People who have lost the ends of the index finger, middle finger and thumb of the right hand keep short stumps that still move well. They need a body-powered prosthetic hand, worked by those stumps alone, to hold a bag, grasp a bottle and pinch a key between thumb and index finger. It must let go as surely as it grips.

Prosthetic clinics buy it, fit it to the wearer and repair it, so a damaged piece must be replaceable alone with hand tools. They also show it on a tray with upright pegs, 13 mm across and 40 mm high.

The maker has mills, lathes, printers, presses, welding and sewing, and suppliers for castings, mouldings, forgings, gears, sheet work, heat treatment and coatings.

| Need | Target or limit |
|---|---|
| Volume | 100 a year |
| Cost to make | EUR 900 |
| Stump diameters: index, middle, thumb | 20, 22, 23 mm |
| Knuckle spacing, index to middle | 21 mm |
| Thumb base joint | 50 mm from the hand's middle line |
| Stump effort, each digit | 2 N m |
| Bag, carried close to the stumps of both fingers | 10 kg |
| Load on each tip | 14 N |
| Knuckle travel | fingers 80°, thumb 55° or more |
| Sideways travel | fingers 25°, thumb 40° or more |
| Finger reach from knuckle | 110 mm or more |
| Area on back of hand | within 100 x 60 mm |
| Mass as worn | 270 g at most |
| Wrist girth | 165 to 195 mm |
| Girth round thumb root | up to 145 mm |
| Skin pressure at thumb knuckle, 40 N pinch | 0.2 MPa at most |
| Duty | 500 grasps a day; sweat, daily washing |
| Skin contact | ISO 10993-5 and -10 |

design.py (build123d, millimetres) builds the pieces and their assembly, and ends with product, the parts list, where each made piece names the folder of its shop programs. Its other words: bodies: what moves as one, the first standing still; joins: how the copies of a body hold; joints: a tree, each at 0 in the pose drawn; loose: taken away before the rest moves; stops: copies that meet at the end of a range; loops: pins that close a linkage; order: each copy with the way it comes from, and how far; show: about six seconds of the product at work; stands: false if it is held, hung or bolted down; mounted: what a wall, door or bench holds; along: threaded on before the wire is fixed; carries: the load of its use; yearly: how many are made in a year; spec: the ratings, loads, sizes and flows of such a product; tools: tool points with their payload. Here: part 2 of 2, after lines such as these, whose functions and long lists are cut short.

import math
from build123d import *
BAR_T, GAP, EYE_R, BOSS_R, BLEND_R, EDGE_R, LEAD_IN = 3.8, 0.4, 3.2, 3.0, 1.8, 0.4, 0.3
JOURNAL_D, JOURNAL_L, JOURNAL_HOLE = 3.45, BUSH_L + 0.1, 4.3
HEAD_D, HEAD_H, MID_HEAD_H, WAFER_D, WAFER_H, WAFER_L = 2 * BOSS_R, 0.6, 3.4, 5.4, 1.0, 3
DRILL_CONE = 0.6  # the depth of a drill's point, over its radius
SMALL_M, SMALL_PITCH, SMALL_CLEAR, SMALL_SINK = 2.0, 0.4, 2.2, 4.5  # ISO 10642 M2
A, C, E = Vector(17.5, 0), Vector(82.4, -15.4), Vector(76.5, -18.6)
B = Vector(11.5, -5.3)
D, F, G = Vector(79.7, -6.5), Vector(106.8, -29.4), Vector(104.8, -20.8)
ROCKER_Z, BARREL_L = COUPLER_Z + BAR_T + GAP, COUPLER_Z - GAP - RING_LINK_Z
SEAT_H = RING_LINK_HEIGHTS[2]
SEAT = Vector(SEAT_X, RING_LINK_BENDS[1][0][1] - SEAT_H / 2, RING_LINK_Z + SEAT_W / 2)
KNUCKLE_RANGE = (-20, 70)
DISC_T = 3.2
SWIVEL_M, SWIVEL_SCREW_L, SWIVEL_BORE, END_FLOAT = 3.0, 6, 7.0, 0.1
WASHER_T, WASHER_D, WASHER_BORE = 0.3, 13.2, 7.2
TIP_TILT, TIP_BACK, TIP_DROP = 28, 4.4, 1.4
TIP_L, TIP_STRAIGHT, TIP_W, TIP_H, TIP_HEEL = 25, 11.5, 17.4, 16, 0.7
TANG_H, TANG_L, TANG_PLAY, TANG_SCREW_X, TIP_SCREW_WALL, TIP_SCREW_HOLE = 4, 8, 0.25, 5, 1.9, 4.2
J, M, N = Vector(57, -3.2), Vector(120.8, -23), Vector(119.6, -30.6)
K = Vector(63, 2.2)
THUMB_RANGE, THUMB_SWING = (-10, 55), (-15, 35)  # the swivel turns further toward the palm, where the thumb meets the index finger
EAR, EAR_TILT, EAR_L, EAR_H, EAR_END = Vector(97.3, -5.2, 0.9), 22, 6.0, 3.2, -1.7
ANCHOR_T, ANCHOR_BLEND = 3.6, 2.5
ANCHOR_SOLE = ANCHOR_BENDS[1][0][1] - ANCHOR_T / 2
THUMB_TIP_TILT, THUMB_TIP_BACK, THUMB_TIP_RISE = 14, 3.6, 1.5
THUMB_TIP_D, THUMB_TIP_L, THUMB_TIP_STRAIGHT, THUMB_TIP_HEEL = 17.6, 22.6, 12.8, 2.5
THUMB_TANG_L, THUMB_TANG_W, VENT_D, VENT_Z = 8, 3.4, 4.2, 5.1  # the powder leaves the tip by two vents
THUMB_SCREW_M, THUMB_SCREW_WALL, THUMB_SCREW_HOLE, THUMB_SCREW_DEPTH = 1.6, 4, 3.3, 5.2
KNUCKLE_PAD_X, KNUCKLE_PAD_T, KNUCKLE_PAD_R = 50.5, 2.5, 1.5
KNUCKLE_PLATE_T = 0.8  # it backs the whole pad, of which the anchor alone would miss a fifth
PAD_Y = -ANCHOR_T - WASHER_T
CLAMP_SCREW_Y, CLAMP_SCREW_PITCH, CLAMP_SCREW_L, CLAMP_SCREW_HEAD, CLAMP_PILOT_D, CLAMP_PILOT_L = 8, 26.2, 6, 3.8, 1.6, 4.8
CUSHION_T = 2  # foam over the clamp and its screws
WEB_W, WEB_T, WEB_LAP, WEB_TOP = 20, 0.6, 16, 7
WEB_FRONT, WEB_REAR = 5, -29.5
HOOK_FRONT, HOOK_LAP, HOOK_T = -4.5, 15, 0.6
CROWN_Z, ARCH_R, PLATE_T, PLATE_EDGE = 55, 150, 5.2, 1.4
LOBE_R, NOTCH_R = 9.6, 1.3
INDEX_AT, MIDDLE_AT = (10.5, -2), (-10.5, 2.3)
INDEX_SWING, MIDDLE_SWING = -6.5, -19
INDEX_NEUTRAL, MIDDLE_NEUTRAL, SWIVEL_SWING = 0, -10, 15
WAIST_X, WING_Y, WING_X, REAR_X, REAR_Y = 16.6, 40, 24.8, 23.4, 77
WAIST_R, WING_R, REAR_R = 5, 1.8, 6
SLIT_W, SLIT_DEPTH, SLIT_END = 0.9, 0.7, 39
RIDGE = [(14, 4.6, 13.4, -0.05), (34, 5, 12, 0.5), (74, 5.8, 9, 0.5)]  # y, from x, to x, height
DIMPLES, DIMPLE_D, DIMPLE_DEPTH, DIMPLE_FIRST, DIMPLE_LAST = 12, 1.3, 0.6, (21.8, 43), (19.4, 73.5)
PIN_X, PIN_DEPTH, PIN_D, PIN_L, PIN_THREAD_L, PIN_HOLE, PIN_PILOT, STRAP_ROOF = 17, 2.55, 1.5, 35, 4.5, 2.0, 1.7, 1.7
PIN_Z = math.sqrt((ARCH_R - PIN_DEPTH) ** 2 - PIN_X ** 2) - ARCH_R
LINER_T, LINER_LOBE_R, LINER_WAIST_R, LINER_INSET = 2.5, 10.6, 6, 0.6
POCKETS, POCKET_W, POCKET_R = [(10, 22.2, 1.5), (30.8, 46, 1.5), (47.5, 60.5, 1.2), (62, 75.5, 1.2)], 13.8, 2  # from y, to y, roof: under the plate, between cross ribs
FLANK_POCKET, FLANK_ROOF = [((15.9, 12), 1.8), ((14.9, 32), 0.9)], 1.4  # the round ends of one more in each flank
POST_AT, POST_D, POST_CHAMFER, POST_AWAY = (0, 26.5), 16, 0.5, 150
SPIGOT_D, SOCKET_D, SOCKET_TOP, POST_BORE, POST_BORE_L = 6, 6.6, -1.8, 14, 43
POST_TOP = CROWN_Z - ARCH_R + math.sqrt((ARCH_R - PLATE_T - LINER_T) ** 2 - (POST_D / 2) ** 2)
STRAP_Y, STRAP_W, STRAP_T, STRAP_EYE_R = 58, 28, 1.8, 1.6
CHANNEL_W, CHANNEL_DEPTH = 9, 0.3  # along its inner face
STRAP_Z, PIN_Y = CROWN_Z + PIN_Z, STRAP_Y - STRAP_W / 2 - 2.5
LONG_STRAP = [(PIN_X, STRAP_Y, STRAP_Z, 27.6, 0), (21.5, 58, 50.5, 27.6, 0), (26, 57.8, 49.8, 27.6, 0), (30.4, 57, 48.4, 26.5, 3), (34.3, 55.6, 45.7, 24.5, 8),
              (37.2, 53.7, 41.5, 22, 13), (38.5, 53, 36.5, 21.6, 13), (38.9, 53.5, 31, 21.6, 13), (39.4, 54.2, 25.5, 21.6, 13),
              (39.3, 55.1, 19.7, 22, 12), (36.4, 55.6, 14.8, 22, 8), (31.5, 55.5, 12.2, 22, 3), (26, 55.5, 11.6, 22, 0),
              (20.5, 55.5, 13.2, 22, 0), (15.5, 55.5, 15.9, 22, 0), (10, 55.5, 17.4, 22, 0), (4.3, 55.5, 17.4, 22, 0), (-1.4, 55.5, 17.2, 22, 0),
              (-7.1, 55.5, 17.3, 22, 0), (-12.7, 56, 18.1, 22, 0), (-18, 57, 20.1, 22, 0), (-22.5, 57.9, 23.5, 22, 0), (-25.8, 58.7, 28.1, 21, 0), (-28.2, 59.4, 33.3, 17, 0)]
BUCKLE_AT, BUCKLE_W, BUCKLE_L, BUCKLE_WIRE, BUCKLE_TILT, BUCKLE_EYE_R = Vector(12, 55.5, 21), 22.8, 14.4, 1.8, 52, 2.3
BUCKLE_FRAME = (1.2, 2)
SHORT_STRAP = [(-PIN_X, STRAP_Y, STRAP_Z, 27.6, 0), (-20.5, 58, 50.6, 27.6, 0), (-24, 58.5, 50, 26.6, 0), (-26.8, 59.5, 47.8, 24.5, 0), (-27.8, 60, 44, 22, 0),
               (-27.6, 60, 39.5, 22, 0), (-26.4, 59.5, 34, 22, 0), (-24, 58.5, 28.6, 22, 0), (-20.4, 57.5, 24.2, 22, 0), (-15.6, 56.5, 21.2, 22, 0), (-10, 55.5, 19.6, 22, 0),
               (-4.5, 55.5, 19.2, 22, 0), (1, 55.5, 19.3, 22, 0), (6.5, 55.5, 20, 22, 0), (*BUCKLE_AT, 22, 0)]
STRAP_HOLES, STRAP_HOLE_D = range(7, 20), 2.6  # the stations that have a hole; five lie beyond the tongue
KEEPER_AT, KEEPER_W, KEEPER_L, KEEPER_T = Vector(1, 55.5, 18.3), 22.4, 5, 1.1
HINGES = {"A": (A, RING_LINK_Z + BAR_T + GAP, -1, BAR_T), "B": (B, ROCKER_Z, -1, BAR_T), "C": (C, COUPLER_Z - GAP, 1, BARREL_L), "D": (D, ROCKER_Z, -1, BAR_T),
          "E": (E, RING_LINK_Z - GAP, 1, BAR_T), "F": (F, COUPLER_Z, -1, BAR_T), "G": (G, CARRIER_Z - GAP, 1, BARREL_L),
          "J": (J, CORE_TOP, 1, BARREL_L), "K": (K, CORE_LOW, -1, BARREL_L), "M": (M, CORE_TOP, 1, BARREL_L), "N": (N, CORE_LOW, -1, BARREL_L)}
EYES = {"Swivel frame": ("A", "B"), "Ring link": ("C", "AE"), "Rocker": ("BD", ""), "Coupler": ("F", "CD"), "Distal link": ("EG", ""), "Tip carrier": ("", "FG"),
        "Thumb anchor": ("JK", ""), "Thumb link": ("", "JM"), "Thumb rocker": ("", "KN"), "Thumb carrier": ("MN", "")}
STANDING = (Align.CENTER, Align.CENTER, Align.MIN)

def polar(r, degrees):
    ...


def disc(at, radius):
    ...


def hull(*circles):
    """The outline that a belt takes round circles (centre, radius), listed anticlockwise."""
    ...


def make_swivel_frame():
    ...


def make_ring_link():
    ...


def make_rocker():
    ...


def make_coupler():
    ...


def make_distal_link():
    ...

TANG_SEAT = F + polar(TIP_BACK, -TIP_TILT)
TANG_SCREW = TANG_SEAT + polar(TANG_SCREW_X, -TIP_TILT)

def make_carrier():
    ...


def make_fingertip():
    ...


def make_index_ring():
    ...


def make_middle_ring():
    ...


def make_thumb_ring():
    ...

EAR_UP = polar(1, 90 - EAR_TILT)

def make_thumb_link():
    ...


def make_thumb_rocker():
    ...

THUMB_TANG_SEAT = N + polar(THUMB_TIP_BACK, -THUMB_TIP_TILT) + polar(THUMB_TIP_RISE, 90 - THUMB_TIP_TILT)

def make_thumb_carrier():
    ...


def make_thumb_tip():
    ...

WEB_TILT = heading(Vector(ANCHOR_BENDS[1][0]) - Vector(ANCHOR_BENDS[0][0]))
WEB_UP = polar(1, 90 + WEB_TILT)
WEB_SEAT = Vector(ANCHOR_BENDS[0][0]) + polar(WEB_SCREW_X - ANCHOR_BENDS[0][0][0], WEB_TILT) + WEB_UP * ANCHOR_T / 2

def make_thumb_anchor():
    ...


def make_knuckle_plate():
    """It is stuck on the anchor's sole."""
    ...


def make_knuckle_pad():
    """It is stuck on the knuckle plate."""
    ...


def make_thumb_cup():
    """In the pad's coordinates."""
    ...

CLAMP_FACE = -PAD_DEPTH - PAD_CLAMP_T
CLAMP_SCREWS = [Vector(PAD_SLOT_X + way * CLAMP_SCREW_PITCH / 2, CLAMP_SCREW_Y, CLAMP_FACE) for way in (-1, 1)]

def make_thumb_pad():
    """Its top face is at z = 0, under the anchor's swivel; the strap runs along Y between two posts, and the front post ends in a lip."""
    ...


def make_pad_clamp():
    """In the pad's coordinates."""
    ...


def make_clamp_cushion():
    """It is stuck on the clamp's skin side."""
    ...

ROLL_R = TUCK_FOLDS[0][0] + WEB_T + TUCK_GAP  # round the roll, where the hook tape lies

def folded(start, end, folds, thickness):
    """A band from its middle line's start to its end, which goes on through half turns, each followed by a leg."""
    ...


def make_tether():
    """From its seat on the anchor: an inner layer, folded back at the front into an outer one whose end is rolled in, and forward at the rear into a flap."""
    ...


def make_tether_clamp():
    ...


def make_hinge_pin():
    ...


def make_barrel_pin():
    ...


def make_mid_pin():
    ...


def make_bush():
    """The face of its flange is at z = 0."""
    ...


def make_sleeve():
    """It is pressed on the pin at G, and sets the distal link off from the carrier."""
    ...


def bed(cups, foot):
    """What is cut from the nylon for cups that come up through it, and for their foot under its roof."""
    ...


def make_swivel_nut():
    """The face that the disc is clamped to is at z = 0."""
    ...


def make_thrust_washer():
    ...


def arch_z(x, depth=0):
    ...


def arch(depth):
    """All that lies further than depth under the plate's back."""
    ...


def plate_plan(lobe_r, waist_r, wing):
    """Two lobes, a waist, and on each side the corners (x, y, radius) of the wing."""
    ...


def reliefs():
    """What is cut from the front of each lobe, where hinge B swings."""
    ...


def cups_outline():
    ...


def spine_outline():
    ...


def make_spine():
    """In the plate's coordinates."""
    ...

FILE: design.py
def make_dorsal_plate():
    with BuildPart() as plate:
        with BuildSketch(Plane.XY.offset(1)):
            add(plate_plan(LOBE_R, WAIST_R, [(WING_X, WING_Y, WING_R), (REAR_X, REAR_Y, REAR_R)]))
        extrude(amount=-12)
        add(arch(0), mode=Mode.INTERSECT)
        add(arch(PLATE_T), mode=Mode.SUBTRACT)
        back = plate.faces().sort_by(SortBy.AREA)[-2:].sort_by(Axis.Z)[-1]
        fillet(back.outer_wire().edges(), PLATE_EDGE)
        for way in (1, -1):
            add(ridge(way))
            add([strap_bed(way), pocket(hull(*((Vector(way * x, y), r) for (x, y), r in FLANK_POCKET)), FLANK_ROOF)], mode=Mode.SUBTRACT)
        for start, end, roof in POCKETS:
            with BuildSketch(mode=Mode.PRIVATE) as plan, Locations((0, start)):
                RectangleRounded(POCKET_W, end - start, POCKET_R, align=(Align.CENTER, Align.MIN))
            add(pocket(plan.sketch, roof), mode=Mode.SUBTRACT)
        add(bed(cups_outline(), spine_outline()), mode=Mode.SUBTRACT)
        with BuildSketch(Plane.XY.offset(1)):
            add(reliefs())
        extrude(amount=-12, mode=Mode.SUBTRACT)
        with BuildSketch(Plane.XY.offset(-SLIT_DEPTH)):
            with Locations((0, SLIT_END / 2)):
                SlotCenterToCenter(SLIT_END, SLIT_W, rotation=90)
        extrude(amount=2, mode=Mode.SUBTRACT)
        dimples = [Vector(DIMPLE_FIRST) + (Vector(DIMPLE_LAST) - Vector(DIMPLE_FIRST)) * k / (DIMPLES - 1) for k in range(DIMPLES)]
        with Locations(*((p.X, p.Y, arch_z(p.X)) for p in dimples)):
            Hole(DIMPLE_D / 2, DIMPLE_DEPTH)
        with Locations((*POST_AT, SOCKET_TOP)):
            Cylinder(SOCKET_D / 2, 5, align=(Align.CENTER, Align.CENTER, Align.MAX), mode=Mode.SUBTRACT)
    return plate.part


def pocket(plan, roof):
    """What is cut from the plate's underside, to lighten it and spare the tendons."""
    with BuildPart() as cut:
        with BuildSketch():
            add(plan)
        extrude(amount=-2 * PLATE_T)
        add(arch(roof), mode=Mode.INTERSECT)
    return cut.part


def strap_bed(way):
    """The room under a wing for a strap's end, and the holes for its bar, which is screwed in from the rear."""
    with BuildPart() as room:
        with Locations((way * (PIN_X + 10), STRAP_Y, -5)):
            Box(20, STRAP_W, 10)
        add(arch(STRAP_ROOF), mode=Mode.INTERSECT)
        with BuildSketch(Plane.XZ.offset(-STRAP_Y)):
            add(hull((Vector(way * PIN_X, PIN_Z), STRAP_EYE_R + 0.15), (Vector(way * PIN_X, PIN_Z - 4), STRAP_EYE_R + 0.15)))
        extrude(amount=STRAP_W / 2, both=True)
        for d, length in ((PIN_HOLE, STRAP_Y - PIN_Y + 0.5), (PIN_PILOT, -PIN_L)):
            with BuildSketch(Plane.XZ.offset(-STRAP_Y)):
                add(disc((way * PIN_X, PIN_Z), d / 2))
            extrude(amount=length)
    return room.part


def ridge(way):
    """A low rib along the plate's back: wide and flush at the front, narrow and proud at the rear."""
    with BuildPart() as rib:
        for y, x0, x1, height in RIDGE:
            with BuildSketch(Plane.XZ.offset(-y)):
                rim = [(x0, -0.2), (x0 + 0.9, height), (x1 - 0.9, height), (x1, -0.2)]
                Polygon(*((way * x, arch_z(x) + z) for x, z in rim[::-way]), align=None)
        loft(ruled=True)
    return rib.part


def liner_plan():
    with BuildSketch() as plan:
        add(plate_plan(LINER_LOBE_R, LINER_WAIST_R, [(WING_X - LINER_INSET, WING_Y, WING_R), (REAR_X - LINER_INSET, REAR_Y - LINER_INSET, REAR_R)]))
        add(disc(POST_AT, SOCKET_D / 2), mode=Mode.SUBTRACT)
    return plan.sketch


def make_liner():
    with BuildPart(mode=Mode.PRIVATE) as cut:
        with BuildSketch():
            add(liner_plan())
        extrude(amount=-15)
        add(arch(PLATE_T), mode=Mode.INTERSECT)
    with BuildPart() as liner:
        thicken(cut.faces().filter_by(GeomType.CYLINDER).sort_by(SortBy.AREA)[-1], -LINER_T)
    return liner.part


def make_display_post():
    with BuildPart() as post:
        Cylinder(POST_D / 2, POST_TOP, align=STANDING)
        Cylinder(SPIGOT_D / 2, CROWN_Z + SOCKET_TOP, align=STANDING)
        chamfer(post.edges().group_by(Axis.Z)[0] + post.edges().group_by(Axis.Z)[-1], POST_CHAMFER)
        Cylinder(POST_BORE / 2, POST_BORE_L, align=STANDING, mode=Mode.SUBTRACT)
        with Locations((0, 0, POST_BORE_L)):
            Cone(POST_BORE / 2, 0, DRILL_CONE * POST_BORE / 2, align=STANDING, mode=Mode.SUBTRACT)
    return post.part


# ---- Bought parts

def station(stations, k):
    """The plane across a strap at one of its stations: X over its width, Z along it."""
    before, here, after = (Vector(stations[min(max(i, 0), len(stations) - 1)][:3]) for i in (k - 1, k, k + 1))
    along, across = (after - before).normalized(), polar(1, 90 + stations[k][4])
    return Plane(here, x_dir=across, z_dir=along - across * along.dot(across))


def strap(stations):
    inward = -math.copysign(1, stations[0][0])
    with BuildPart() as band:
        for k, row in enumerate(stations):
            with BuildSketch(station(stations, k)):
                Rectangle(row[3], STRAP_T)
                with Locations((0, inward * STRAP_T / 2)):
                    Rectangle(CHANNEL_W, 2 * CHANNEL_DEPTH, mode=Mode.SUBTRACT)
        loft()
        with BuildSketch(Plane.XZ.offset(-STRAP_Y)) as eye, Locations((stations[0][0], STRAP_Z)):
            Circle(STRAP_EYE_R)
        extrude(amount=STRAP_W / 2 - 0.1, both=True)
        with Locations(Plane.XZ.shift_origin((stations[0][0], 0, STRAP_Z))):
            Cylinder(PIN_D / 2 + 0.05, 200, mode=Mode.SUBTRACT)
    return band.part


def make_long_strap():
    with BuildPart() as band:
        add(strap(LONG_STRAP))
        with Locations(*(station(LONG_STRAP, k) for k in STRAP_HOLES)):
            Cylinder(STRAP_HOLE_D / 2, 6, rotation=(90, 0, 0), mode=Mode.SUBTRACT)
    return band.part


def make_short_strap():
    with BuildPart() as band:
        add(strap(SHORT_STRAP))
        with Locations(Plane(BUCKLE_AT, x_dir=(1, 0, 0), z_dir=(0, 1, 0))):
            Cylinder(BUCKLE_EYE_R, BUCKLE_W - 0.6)
            Cylinder(BUCKLE_WIRE / 2, BUCKLE_W, mode=Mode.SUBTRACT)
            Box(7, 8, 2.6, mode=Mode.SUBTRACT)
    return band.part


def make_buckle():
    """The bar lies along Y, the frame toward X; the tongue rests under the frame's front."""
    half = (BUCKLE_W + BUCKLE_FRAME[0]) / 2
    with BuildPart() as buckle:
        with BuildLine() as loop:
            FilletPolyline((-1, half), (BUCKLE_L, half), (BUCKLE_L, -half), (-1, -half), radius=3.5)
        with BuildSketch(Plane.YZ.offset(-1)), Locations((half, 0)):
            RectangleRounded(*BUCKLE_FRAME, 0.5)
        sweep(path=loop.line)
        Cylinder(BUCKLE_WIRE / 2, 2 * half, rotation=(90, 0, 0))
        with BuildSketch(Plane.XZ):
            add(hull((Vector(), 0.7), (Vector(BUCKLE_L + 0.5, -1.9), 0.7)))
            Circle(BUCKLE_EYE_R)
        extrude(amount=0.9, both=True)
    return buckle.part


def make_keeper():
    with BuildPart() as keeper:
        with BuildSketch(Plane.YZ):
            RectangleRounded(KEEPER_W + 2 * KEEPER_T, 2 * STRAP_T + 0.5 + 2 * KEEPER_T, 1.6)
            RectangleRounded(KEEPER_W, 2 * STRAP_T + 0.5, 0.4, mode=Mode.SUBTRACT)
        extrude(amount=KEEPER_L / 2, both=True)
    return keeper.part


def screw(d, length, head, socket, socket_top):
    """A socket screw from its head's half section."""
    with BuildPart() as part:
        with BuildSketch(Plane.XZ):
            Polygon((0, -length), (d / 2, -length), *head, (0, socket_top), align=None)
        revolve(axis=Axis.Z)
        with BuildSketch(Plane.XY.offset(socket_top)):
            RegularPolygon(socket / 2, 6, major_radius=False)
        extrude(amount=-0.4 * d, mode=Mode.SUBTRACT)
    return part.part


def sunk_screw(length):
    return screw(SMALL_M, length, [(1, -1.24), (2.24, 0)], 1.3, 0)


def cap_screw(d, length, head_d):
    return screw(d, length, [(d / 2, 0), (head_d / 2, 0), (head_d / 2, d)], 1.5, d)


def wafer_screw():
    rim = WAFER_D / 2
    return screw(SMALL_M, WAFER_L, [(1, 0), (rim, 0), (rim, WAFER_H - LEAD_IN), (rim - LEAD_IN, WAFER_H)], 1.3, WAFER_H)


def forming_screw():
    return screw(SMALL_M, CLAMP_SCREW_L, [(1, 1 - CLAMP_SCREW_HEAD / 2), (CLAMP_SCREW_HEAD / 2, 0)], 1.3, 0)


def hook_tape():
    with BuildPart() as tape:
        add(folded((HOOK_FRONT, WEB_T + HOOK_T / 2), (WEB_REAR, WEB_T + HOOK_T / 2), [(ROLL_R, HOOK_LAP)], HOOK_T))
    return tape.part


def button_screw():
    return screw(SWIVEL_M, SWIVEL_SCREW_L, [(1.5, 0), (2.85, 0), (2.85, 0.3), (2.55, 0.75), (2, 1.25), (1.2, 1.65)], 2, 1.65)


def strap_bar():
    """A plain bar with a slotted M2 end."""
    with BuildPart() as bar:
        Cylinder(PIN_D / 2, PIN_L, align=STANDING)
        with Locations((0, 0, PIN_L)):
            Cylinder(SMALL_M / 2, PIN_THREAD_L, align=(Align.CENTER, Align.CENTER, Align.MAX))
            Box(SMALL_M + 1, 0.4, 1.4, mode=Mode.SUBTRACT)
    return bar.part


# ---- Places

SIDE_ON = Plane((0, 0, 0), x_dir=(0, -1, 0), z_dir=(-1, 0, 0)).location
INDEX = Location((*INDEX_AT, CROWN_Z + WASHER_T + DISC_T), (0, 0, INDEX_SWING)) * SIDE_ON
MIDDLE = Location((*MIDDLE_AT, CROWN_Z + WASHER_T + DISC_T), (0, 0, MIDDLE_SWING)) * SIDE_ON
FINGERS = (INDEX, MIDDLE)
THUMB = Location((49, 49.5, 34.4), (7, -5, -76))
UPRIGHT = Rot(-90, 0, 0)  # z along the digit's Y
SWIVELS = [(INDEX, DISC_T), (MIDDLE, DISC_T), (THUMB, ANCHOR_T)]
RING_SEAT = Pos(SEAT) * Rot(0, -90, 0)
THUMB_RING_SEAT = Location(EAR - EAR_UP * EAR_H / 2, (0, 0, -EAR_TILT)) * Rot(0, -90, 0)
TIP_SEAT = Location(TANG_SEAT, (0, 0, -TIP_TILT)) * Pos(0, -TIP_DROP)
THUMB_TIP_SEAT = Location(THUMB_TANG_SEAT, (0, 0, -THUMB_TIP_TILT))
WEB = THUMB * Location(WEB_SEAT, (0, 0, WEB_TILT))
PAD = THUMB * Pos(0, PAD_Y) * UPRIGHT

DIGIT_PLACES = {1: INDEX, 2: MIDDLE, 3: THUMB}
ALL_HINGES = [(k, name) for k, names in ((1, "ABCDEFG"), (2, "ABCDEFG"), (3, "JKMN")) for name in names]
USED_AT = {"Hinge pin": "ABDEF", "Barrel pin": "GJKMN", "Mid pin": "C", "Sleeve": "G", "Bush": "".join(HINGES), "Hinge screw": "".join(HINGES)}


def hinge_places(piece):
    """Where the copies of that piece lie: on the face from which the hinge's pin stands out, z along the pin."""
    hinges = [(DIGIT_PLACES[k], *HINGES[name]) for k, name in ALL_HINGES if name in USED_AT[piece]]
    return [digit * Pos(at.X, at.Y, face) * Rot(90 - 90 * way, 0, 0) for digit, at, face, way, _ in hinges]


if __name__ == "__main__":
    frame, ring_link, rocker, coupler, distal_link = make_swivel_frame(), make_ring_link(), make_rocker(), make_coupler(), make_distal_link()
    carrier, fingertip, swivel_nut, thrust_washer = make_carrier(), make_fingertip(), make_swivel_nut(), make_thrust_washer()
    hinge_pin, barrel_pin, mid_pin, sleeve, bush = make_hinge_pin(), make_barrel_pin(), make_mid_pin(), make_sleeve(), make_bush()
    hinge_screw, swivel_screw, short_screw, long_screw = wafer_screw(), button_screw(), sunk_screw(6), sunk_screw(8)
    tip_screw, clamp_screw, bar = cap_screw(SMALL_M, 6, 3.8), forming_screw(), strap_bar()
    assembly = Compound(children=[
        Pos(0, 0, CROWN_Z) * make_dorsal_plate(),  # Dorsal plate-1
        Pos(0, 0, CROWN_Z) * make_spine(),  # Spine-1
        Pos(0, 0, CROWN_Z) * make_liner(),  # Liner-1
        Pos(*POST_AT) * make_display_post(),  # Display post-1
        make_long_strap(),  # Long strap-1
        make_short_strap(),  # Short strap-1
        Location(BUCKLE_AT, (0, BUCKLE_TILT, 0)) * make_buckle(),  # Buckle-1
        Pos(KEEPER_AT) * make_keeper(),  # Keeper-1
        *[Pos(way * PIN_X, PIN_Y, STRAP_Z) * UPRIGHT * bar for way in (1, -1)],  # Strap bar
        *[digit * Pos(0, -t) * UPRIGHT * swivel_nut for digit, t in SWIVELS],  # Swivel nut
        *[digit * Pos(0, -t - WASHER_T) * UPRIGHT * thrust_washer for digit, t in SWIVELS],  # Thrust washer
        *[digit * UPRIGHT * swivel_screw for digit, _ in SWIVELS],  # Swivel screw
        *[finger * frame for finger in FINGERS],  # Swivel frame
        *[finger * Pos(A) * ring_link for finger in FINGERS],  # Ring link
        *[finger * Pos(B) * rocker for finger in FINGERS],  # Rocker
        *[finger * Pos(C) * coupler for finger in FINGERS],  # Coupler
        *[finger * Pos(E) * distal_link for finger in FINGERS],  # Distal link
        *[finger * Pos(F) * carrier for finger in FINGERS],  # Tip carrier
        *[finger * TIP_SEAT * fingertip for finger in FINGERS],  # Fingertip
        *[finger * Pos(TANG_SCREW + (0, 0, BAR_T / 2 + TIP_SCREW_WALL)) * tip_screw for finger in FINGERS],  # Tip screw
        INDEX * RING_SEAT * make_index_ring(),  # Index ring-1
        MIDDLE * RING_SEAT * make_middle_ring(),  # Middle ring-1
        *[finger * Pos(SEAT + (0, SEAT_H)) * UPRIGHT * long_screw for finger in FINGERS],  # Ring screw
        *[place * hinge_pin for place in hinge_places("Hinge pin")],  # Hinge pin
        *[place * barrel_pin for place in hinge_places("Barrel pin")],  # Barrel pin
        *[place * mid_pin for place in hinge_places("Mid pin")],  # Mid pin
        *[place * Pos(0, 0, BAR_T - BARREL_L) * sleeve for place in hinge_places("Sleeve")],  # Sleeve
        *[place * bush for place in hinge_places("Bush")],  # Bush
        *[place * Pos(0, 0, JOURNAL_L) * hinge_screw for place in hinge_places("Hinge screw")],  # Hinge screw
        PAD * make_thumb_pad(),  # Thumb pad-1
        PAD * make_thumb_cup(),  # Thumb cup-1
        PAD * make_pad_clamp(),  # Pad clamp-1
        PAD * Pos(0, 0, CLAMP_FACE - CUSHION_T) * make_clamp_cushion(),  # Clamp cushion-1
        *[PAD * Pos(at) * Rot(180, 0, 0) * clamp_screw for at in CLAMP_SCREWS],  # Clamp screw
        THUMB * make_thumb_anchor(),  # Thumb anchor-1
        THUMB * Pos(KNUCKLE_PAD_X, ANCHOR_SOLE) * Rot(90, 0, 0) * make_knuckle_plate(),  # Knuckle plate-1
        THUMB * Pos(KNUCKLE_PAD_X, ANCHOR_SOLE - KNUCKLE_PLATE_T) * Rot(90, 0, 0) * make_knuckle_pad(),  # Knuckle pad-1
        THUMB * Pos(J) * make_thumb_link(),  # Thumb link-1
        THUMB * Pos(K) * make_thumb_rocker(),  # Thumb rocker-1
        THUMB * Pos(N) * make_thumb_carrier(),  # Thumb carrier-1
        THUMB * THUMB_TIP_SEAT * make_thumb_tip(),  # Thumb tip-1
        THUMB * THUMB_TIP_SEAT * Pos(THUMB_TANG_L + THUMB_SCREW_WALL, 0) * Rot(0, 90, 0) * cap_screw(THUMB_SCREW_M, 8, 3),  # Thumb tip screw-1
        THUMB * THUMB_RING_SEAT * make_thumb_ring(),  # Thumb ring-1
        THUMB * THUMB_RING_SEAT * Pos(0, EAR_H) * UPRIGHT * short_screw,  # Thumb ring screw-1
        WEB * make_tether(),  # Tether-1
        WEB * hook_tape(),  # Hook tape-1
        WEB * Pos(0, WEB_T) * UPRIGHT * make_tether_clamp(),  # Tether clamp-1
        WEB * Pos(0, -ANCHOR_T) * Rot(90, 0, 0) * short_screw,  # Tether screw-1
    ])


def point(digit, p):
    return list((digit * Pos(p)).position)


def way(digit, *v):
    return list((digit * Pos(*v)).position - digit.position)


def hinge(name, on, moves, digit, at, **more):
    """A hinge across a digit; positive angles curl it."""
    return {"name": name, "type": "hinge", "on": on, "moves": moves, "at": point(digit, at), "axis": way(digit, 0, 0, -1), **more}


def swivel(name, digit, low, high, **more):
    return {"name": f"{name} swivel", "type": "hinge", "on": "base", "moves": f"{name} frame", "at": point(digit, (0, 0)), "axis": way(digit, 0, 1, 0),
            "range": [low, high], **more}


def put(digit, copies, *v, travel=30):
    return {"put": copies, "from": way(digit, *v), "travel": travel}


def copy_at(k, name, *pieces):
    """The copy, of one of those pieces, at that hinge of digit number k."""
    piece = next(p for p in pieces if name in USED_AT[p])
    return f"{piece}-{[h for h in ALL_HINGES if h[1] in USED_AT[piece]].index((k, name)) + 1}"


def fitted(k, link):
    """A link of digit number k with its pins and bushes pressed in: its copies, their joins, and the group that is built aside."""
    digit, own, (pins, bushes) = DIGIT_PLACES[k], f"{link}-{k if k < 3 else 1}", EYES[link]
    pressed = [(copy_at(k, name, "Hinge pin", "Barrel pin", "Mid pin"), own, -HINGES[name][2]) for name in pins]
    pressed += [(copy_at(k, name, "Bush"), own, -HINGES[name][2]) for name in bushes]
    pressed += [(copy_at(k, name, "Sleeve"), copy_at(k, name, "Barrel pin"), HINGES[name][2]) for name in pins if name in USED_AT["Sleeve"]]
    return {"copies": [own, *(copy for copy, *_ in pressed), *(copy_at(k, name, "Hinge screw") for name in pins)],
            "joins": [[copy, into, "press"] for copy, into, _ in pressed],
            "group": {"group": f"{link.lower()} {k}", "steps": [{"put": [own]}, *(put(digit, [copy], 0, 0, side) for copy, _, side in pressed)]}}


def hang(k, link, side, hinges):
    """Steps that slide a link on from that side (1 or -1), and screw up the hinges that it closes."""
    digit = DIGIT_PLACES[k]
    return [put(digit, [f"@{link.lower()} {k}"], 0, 0, side), *(put(digit, [copy_at(k, name, "Hinge screw")], 0, 0, HINGES[name][2]) for name in hinges)]


def finger(name, k, swing, neutral, after):
    """Bodies, joins, joints, loops, stops and order of assembly of finger number k."""
    digit, band, swivel_nut, tip = DIGIT_PLACES[k], f"{name.capitalize()} ring-1", f"Swivel nut-{k}", f"Fingertip-{k}"
    links = {body: fitted(k, link) for body, link in (("frame", "Swivel frame"), ("ring link", "Ring link"), ("rocker", "Rocker"), ("coupler", "Coupler"),
                                                      ("distal link", "Distal link"), ("tip", "Tip carrier"))}
    carried = {"frame": [swivel_nut, f"Swivel screw-{k}"], "ring link": [band, f"Ring screw-{k}"], "tip": [tip, f"Tip screw-{k}"]}
    turn = (neutral - SWIVEL_SWING - swing, neutral + SWIVEL_SWING - swing)
    return {
        "bodies": {f"{name} {body}": link["copies"] + carried.get(body, []) for body, link in links.items()},
        "joins": [join for link in links.values() for join in link["joins"]],
        "joints": [swivel(name, digit, *turn, after=after, holds_by="hand"),
                   hinge(f"{name} knuckle", f"{name} frame", f"{name} ring link", digit, A, range=KNUCKLE_RANGE, holds_by="hand", after={"post": POST_AWAY}),
                   hinge(f"{name} rocker hinge", f"{name} frame", f"{name} rocker", digit, B),
                   hinge(f"{name} mid joint", f"{name} ring link", f"{name} coupler", digit, C),
                   hinge(f"{name} link hinge", f"{name} ring link", f"{name} distal link", digit, E),
                   hinge(f"{name} tip joint", f"{name} coupler", f"{name} tip", digit, F)],
        "loops": [{"between": [f"{name} {a}", f"{name} {b}"], "at": point(digit, at), "axis": way(digit, 0, 0, -1)}
                  for a, b, at in (("rocker", "coupler", D), ("distal link", "tip", G))],
        "stops": [*({"joint": f"{name} knuckle", "at": at, "between": [f"Ring link-{k}", f"Swivel frame-{k}"]} for at in KNUCKLE_RANGE),
                  *({"joint": f"{name} swivel", "at": at, "between": [swivel_nut, "Spine-1"]} for at in turn)],
        "order": [*(link["group"] for link in links.values()), {"group": name, "steps": [
            {"put": [f"@coupler {k}"]}, *hang(k, "Rocker", 1, "D"), *hang(k, "Swivel frame", -1, "B"), *hang(k, "Ring link", -1, "AC"),
            *hang(k, "Tip carrier", -1, "F"), *hang(k, "Distal link", -1, "EG"), put(digit, [band], 0, -1, 0, travel=45),
            put(digit, [f"Ring screw-{k}"], 0, 1, 0), put(digit, [tip], *polar(1, -TIP_TILT)), put(digit, [f"Tip screw-{k}"], 0, 0, 1)]},
            put(digit, [f"Thrust washer-{k}"], 0, 1, 0), put(digit, [f"@{name}"], 0, 1, 0, travel=110), put(digit, [f"Swivel screw-{k}"], 0, 1, 0)]}


def thumb():
    clamp_screws = ["Clamp screw-1", "Clamp screw-2"]
    links = {body: fitted(3, link) for body, link in (("frame", "Thumb anchor"), ("ring link", "Thumb link"), ("rocker", "Thumb rocker"), ("tip", "Thumb carrier"))}
    carried = {"frame": ["Swivel nut-3", "Swivel screw-3", "Knuckle plate-1", "Knuckle pad-1", "Tether-1", "Hook tape-1", "Tether clamp-1", "Tether screw-1"],
               "ring link": ["Thumb ring-1", "Thumb ring screw-1"], "tip": ["Thumb tip-1", "Thumb tip screw-1"]}
    return {
        "bodies": {f"thumb {body}": link["copies"] + carried.get(body, []) for body, link in links.items()},
        "joins": [*(join for link in links.values() for join in link["joins"]), ["Hook tape-1", "Tether-1", "sew"], ["Thumb cup-1", "Thumb pad-1", "glue"],
                  ["Knuckle plate-1", "Thumb anchor-1", "glue"], ["Knuckle pad-1", "Knuckle plate-1", "glue"], ["Clamp cushion-1", "Pad clamp-1", "glue"]],
        "joints": [swivel("thumb", THUMB, *THUMB_SWING, holds_by="hand"),
                   hinge("thumb knuckle", "thumb frame", "thumb ring link", THUMB, J, range=THUMB_RANGE, holds_by="hand"),
                   hinge("thumb rocker hinge", "thumb frame", "thumb rocker", THUMB, K),
                   hinge("thumb tip joint", "thumb ring link", "thumb tip", THUMB, M)],
        "loops": [{"between": ["thumb rocker", "thumb tip"], "at": point(THUMB, N), "axis": way(THUMB, 0, 0, -1)}],
        "stops": [*({"joint": "thumb knuckle", "at": at, "between": ["Thumb link-1", "Thumb anchor-1"]} for at in THUMB_RANGE),
                  *({"joint": "thumb swivel", "at": at, "between": ["Swivel nut-3", "Thumb cup-1"]} for at in THUMB_SWING)],
        "order": [*(link["group"] for link in links.values()),
                  {"group": "tether", "steps": [{"put": ["Tether-1"]}, put(THUMB, ["Hook tape-1"], 0, 0, 1)]},
                  {"group": "pad", "steps": [{"put": ["Thumb pad-1"]}, put(THUMB, ["Thumb cup-1"], 0, -1, 0)]},
                  {"group": "thumb", "steps": [
                      {"put": ["@thumb anchor 3"]}, *hang(3, "Thumb link", 1, "J"), *hang(3, "Thumb carrier", -1, "M"),
                      put(THUMB, ["Thumb ring-1"], *-EAR_UP, travel=45), put(THUMB, ["Thumb ring screw-1"], *EAR_UP), *hang(3, "Thumb rocker", -1, "KN"),
                      put(THUMB, ["Thumb tip-1"], *polar(1, -THUMB_TIP_TILT)), put(THUMB, ["Thumb tip screw-1"], *polar(1, -THUMB_TIP_TILT)),
                      put(THUMB, ["Thrust washer-3"], 0, -1, 0), put(THUMB, ["@pad"], 0, -1, 0), put(THUMB, ["Swivel nut-3"], 0, -1, 0),
                      put(THUMB, ["Swivel screw-3"], 0, 1, 0),
                      put(THUMB, ["@tether"], *WEB_UP), put(THUMB, ["Tether clamp-1"], 0, 0, 1), put(THUMB, ["Tether screw-1"], *-WEB_UP),
                      put(THUMB, ["Knuckle plate-1"], 0, -1, 0), put(THUMB, ["Knuckle pad-1"], 0, -1, 0)]},
                  put(THUMB, ["@thumb"], 0, 1, 0, travel=90), put(THUMB, ["Pad clamp-1"], 0, -1, 0, travel=10), put(THUMB, clamp_screws, 0, -1, 0, travel=15),
                  put(THUMB, ["Clamp cushion-1"], 0, -1, 0, travel=8)]}


DIGITS = [finger("index", 1, INDEX_SWING, INDEX_NEUTRAL, {"middle swivel": MIDDLE_NEUTRAL - SWIVEL_SWING - MIDDLE_SWING}),
          finger("middle", 2, MIDDLE_SWING, MIDDLE_NEUTRAL, {"index swivel": INDEX_NEUTRAL + SWIVEL_SWING - INDEX_SWING}), thumb()]
STEEL, NYLON = {"material": "stainless steel 304", "finish": "polished stainless steel"}, {"material": "PA12", "finish": "white paint"}
DUPLEX = {**STEEL, "material": "stainless steel 1.4462"}  # for the bars that a full grasp or a stop loads close to the yield of 304, or beyond it
MADE = {**dict.fromkeys(("Swivel frame", "Coupler", "Distal link", "Sleeve", "Tip carrier", "Index ring", "Middle ring", "Thumb anchor",
                         "Thumb rocker", "Thumb carrier", "Thumb ring", "Tether clamp", "Knuckle plate"), STEEL),
        **dict.fromkeys(("Ring link", "Rocker", "Thumb link"), DUPLEX),
        **dict.fromkeys(("Dorsal plate", "Fingertip", "Thumb tip", "Thumb pad", "Pad clamp"), NYLON),
        **dict.fromkeys(("Hinge pin", "Barrel pin", "Mid pin", "Swivel nut"), {"material": "stainless steel 420", "finish": "polished stainless steel"}),
        **dict.fromkeys(("Spine", "Thumb cup"), {"material": "aluminium 7075-T6", "finish": "hard anodised aluminium"}),
        **dict.fromkeys(("Liner", "Clamp cushion", "Knuckle pad"), {"material": "foam", "finish": "#b9bcc4 rubber"}),
        **dict.fromkeys(("Bush", "Thrust washer"), {"material": "phosphor bronze", "finish": "phosphor bronze"}),
        "Tether": {"material": "fabric", "finish": "#3f7f68 fabric"},
        "Display post": {"material": "PP", "finish": "#dedcd4 plastic"}}
WATCH_STRAP = {"bought": "silicone watch strap 28 mm, buckle half with buckle and keeper", "material": "silicone", "finish": "#6b6d6b rubber"}
STAINLESS = {"material": "stainless steel 304", "finish": "stainless steel"}


def thread(pitch, start, end):
    """An M2 thread along z; with a negative pitch it forms its own in the nylon."""
    return {"threads": [{"male": True, "d": SMALL_M, "pitch": pitch, "from": [0, 0, start], "to": [0, 0, end]}]}


BOUGHT = {"Long strap": {**WATCH_STRAP, "bought": "silicone watch strap 28 mm, long half"}, "Short strap": WATCH_STRAP, "Keeper": WATCH_STRAP,
          "Buckle": {**WATCH_STRAP, **STAINLESS},
          "Strap bar": {"bought": "watch strap screw bar 1.5 x 35 with slotted M2 end, hard-drawn stainless", **STAINLESS, **thread(-SMALL_PITCH, PIN_L, PIN_L - PIN_THREAD_L)},
          "Hinge screw": {"bought": "wafer head hex socket screw M2 x 3, A2, with threadlocking patch", **STEEL, **thread(SMALL_PITCH, 0, -WAFER_L)},
          "Clamp screw": {"bought": "countersunk thread-forming screw for plastics 2 x 6, A2", **STAINLESS, **thread(-0.9, -1, -CLAMP_SCREW_L)},
          "Hook tape": {"bought": "sew-on low-profile hook tape, 20 x 48", "material": "fabric", "finish": "#3f7f68 fabric"},
          **{name: {"bought": size, **STAINLESS} for name, size in {
              "Swivel screw": "ISO7380 M3x6", "Tip screw": "ISO4762 M2x6", "Thumb tip screw": "ISO4762 M1.6x8",
              "Ring screw": "ISO10642 M2x8", "Thumb ring screw": "ISO10642 M2x6", "Tether screw": "ISO10642 M2x6"}.items()}}
FINGER_RINGS = ["Index ring-1", "Middle ring-1"]

PADS = [*((f"Fingertip-{k}", digit * TIP_SEAT, (TIP_STRAIGHT, -TIP_H / 2)) for k, digit in enumerate(FINGERS, 1)),
        ("Thumb tip-1", THUMB * THUMB_TIP_SEAT, (THUMB_TIP_STRAIGHT, -THUMB_TIP_D / 2))]  # where each tip grips
DOWN, REAR = {"from": [0, 0, -1], "travel": 30}, {"from": [0, 1, 0], "travel": 45}

product = {
    "name": "Magic Hand body-powered partial hand prosthesis",
    "yearly": 100,
    "pieces": {**{name: {"folder": name.lower().replace(" ", "_"), **words} for name, words in MADE.items()}, **BOUGHT},
    "bodies": {"base": ["Dorsal plate-1"], "post": ["Display post-1"], **{name: copies for d in DIGITS for name, copies in d["bodies"].items()}},
    "joins": [["Spine-1", "Dorsal plate-1", "glue"], ["Liner-1", "Dorsal plate-1", "glue"], *(join for d in DIGITS for join in d["joins"])],
    "joints": [{"name": "post", "type": "slide", "on": "base", "moves": "post", "at": [*POST_AT, POST_TOP], "axis": [0, 0, -1], "range": [0, POST_AWAY], "loose": True},
               *(joint for d in DIGITS for joint in d["joints"])],
    "loops": [loop for d in DIGITS for loop in d["loops"]],
    "stops": [stop for d in DIGITS for stop in d["stops"]],
    # The liner goes on before the fingers, and holds their nuts up in the spine.
    "order": [{"put": ["Dorsal plate-1"]}, {"put": ["Spine-1"], **DOWN}, {"put": ["Long strap-1"], **DOWN}, {"put": ["Strap bar-1"], **REAR}, *DIGITS[2]["order"],
              {"put": ["Short strap-1", "Buckle-1", "Keeper-1"], "along": "Long strap-1"}, {"put": ["Strap bar-2"], **REAR},
              {"put": ["Swivel nut-1", "Swivel nut-2"], **DOWN}, {"put": ["Liner-1"], "path": [[0, 0, -10], [0, -100, 0]]},
              *DIGITS[1]["order"], *DIGITS[0]["order"], {"put": ["Display post-1"], **DOWN}],
    "show": [{"move": {"index swivel": 14, "middle swivel": -4, "index knuckle": -10, "middle knuckle": -10, "thumb swivel": -8, "thumb knuckle": -7}, "seconds": 0.7},
             {"move": {"index swivel": -8, "index knuckle": 37, "middle knuckle": 37, "thumb swivel": 29, "thumb knuckle": 8}, "seconds": 0.9},
             {"move": {"thumb knuckle": 22.5}, "seconds": 0.6},
             {"move": {"index knuckle": 0, "middle knuckle": 0, "thumb swivel": 15, "thumb knuckle": 8}, "seconds": 0.7},
             {"move": {"thumb knuckle": 45}, "seconds": 0.6},
             {"move": {"index swivel": 4, "middle swivel": 15, "thumb swivel": 5, "thumb knuckle": 5}, "seconds": 0.7},
             {"move": {"index knuckle": 65, "middle knuckle": 65, "thumb knuckle": 14}, "seconds": 1.1},
             {"move": dict.fromkeys((f"{d} {j}" for d in ("index", "middle", "thumb") for j in ("swivel", "knuckle")), 0), "seconds": 1}],
    "stands": False,  # it is worn; the post alone doesn't balance it
    "mounted": ["Dorsal plate-1"],
    # A fingertip bears what the stump's 2 N m gives there, 14 N with the finger open.
    "tools": [*({"on": band, "at": point(digit, SEAT), "payload_kg": 5} for band, digit in zip(FINGER_RINGS, FINGERS)),
              *({"on": tip, "at": point(seat, pad), "payload_kg": 1.4} for tip, seat, pad in PADS)],
    "carries": [{"on": FINGER_RINGS, "newtons": 98, "way": [0, -1, 0]}],
    "spec": {"grams": 242,
             "loads": [*({"joint": f"{digit} knuckle", "newton_metres": 2} for digit in ("index", "middle", "thumb")),  # a stump's full effort
                       *({"on": tip, "newtons": 14, "way": way(seat, 0, 1, 0), "at": point(seat, pad)} for tip, seat, pad in PADS)]},
}
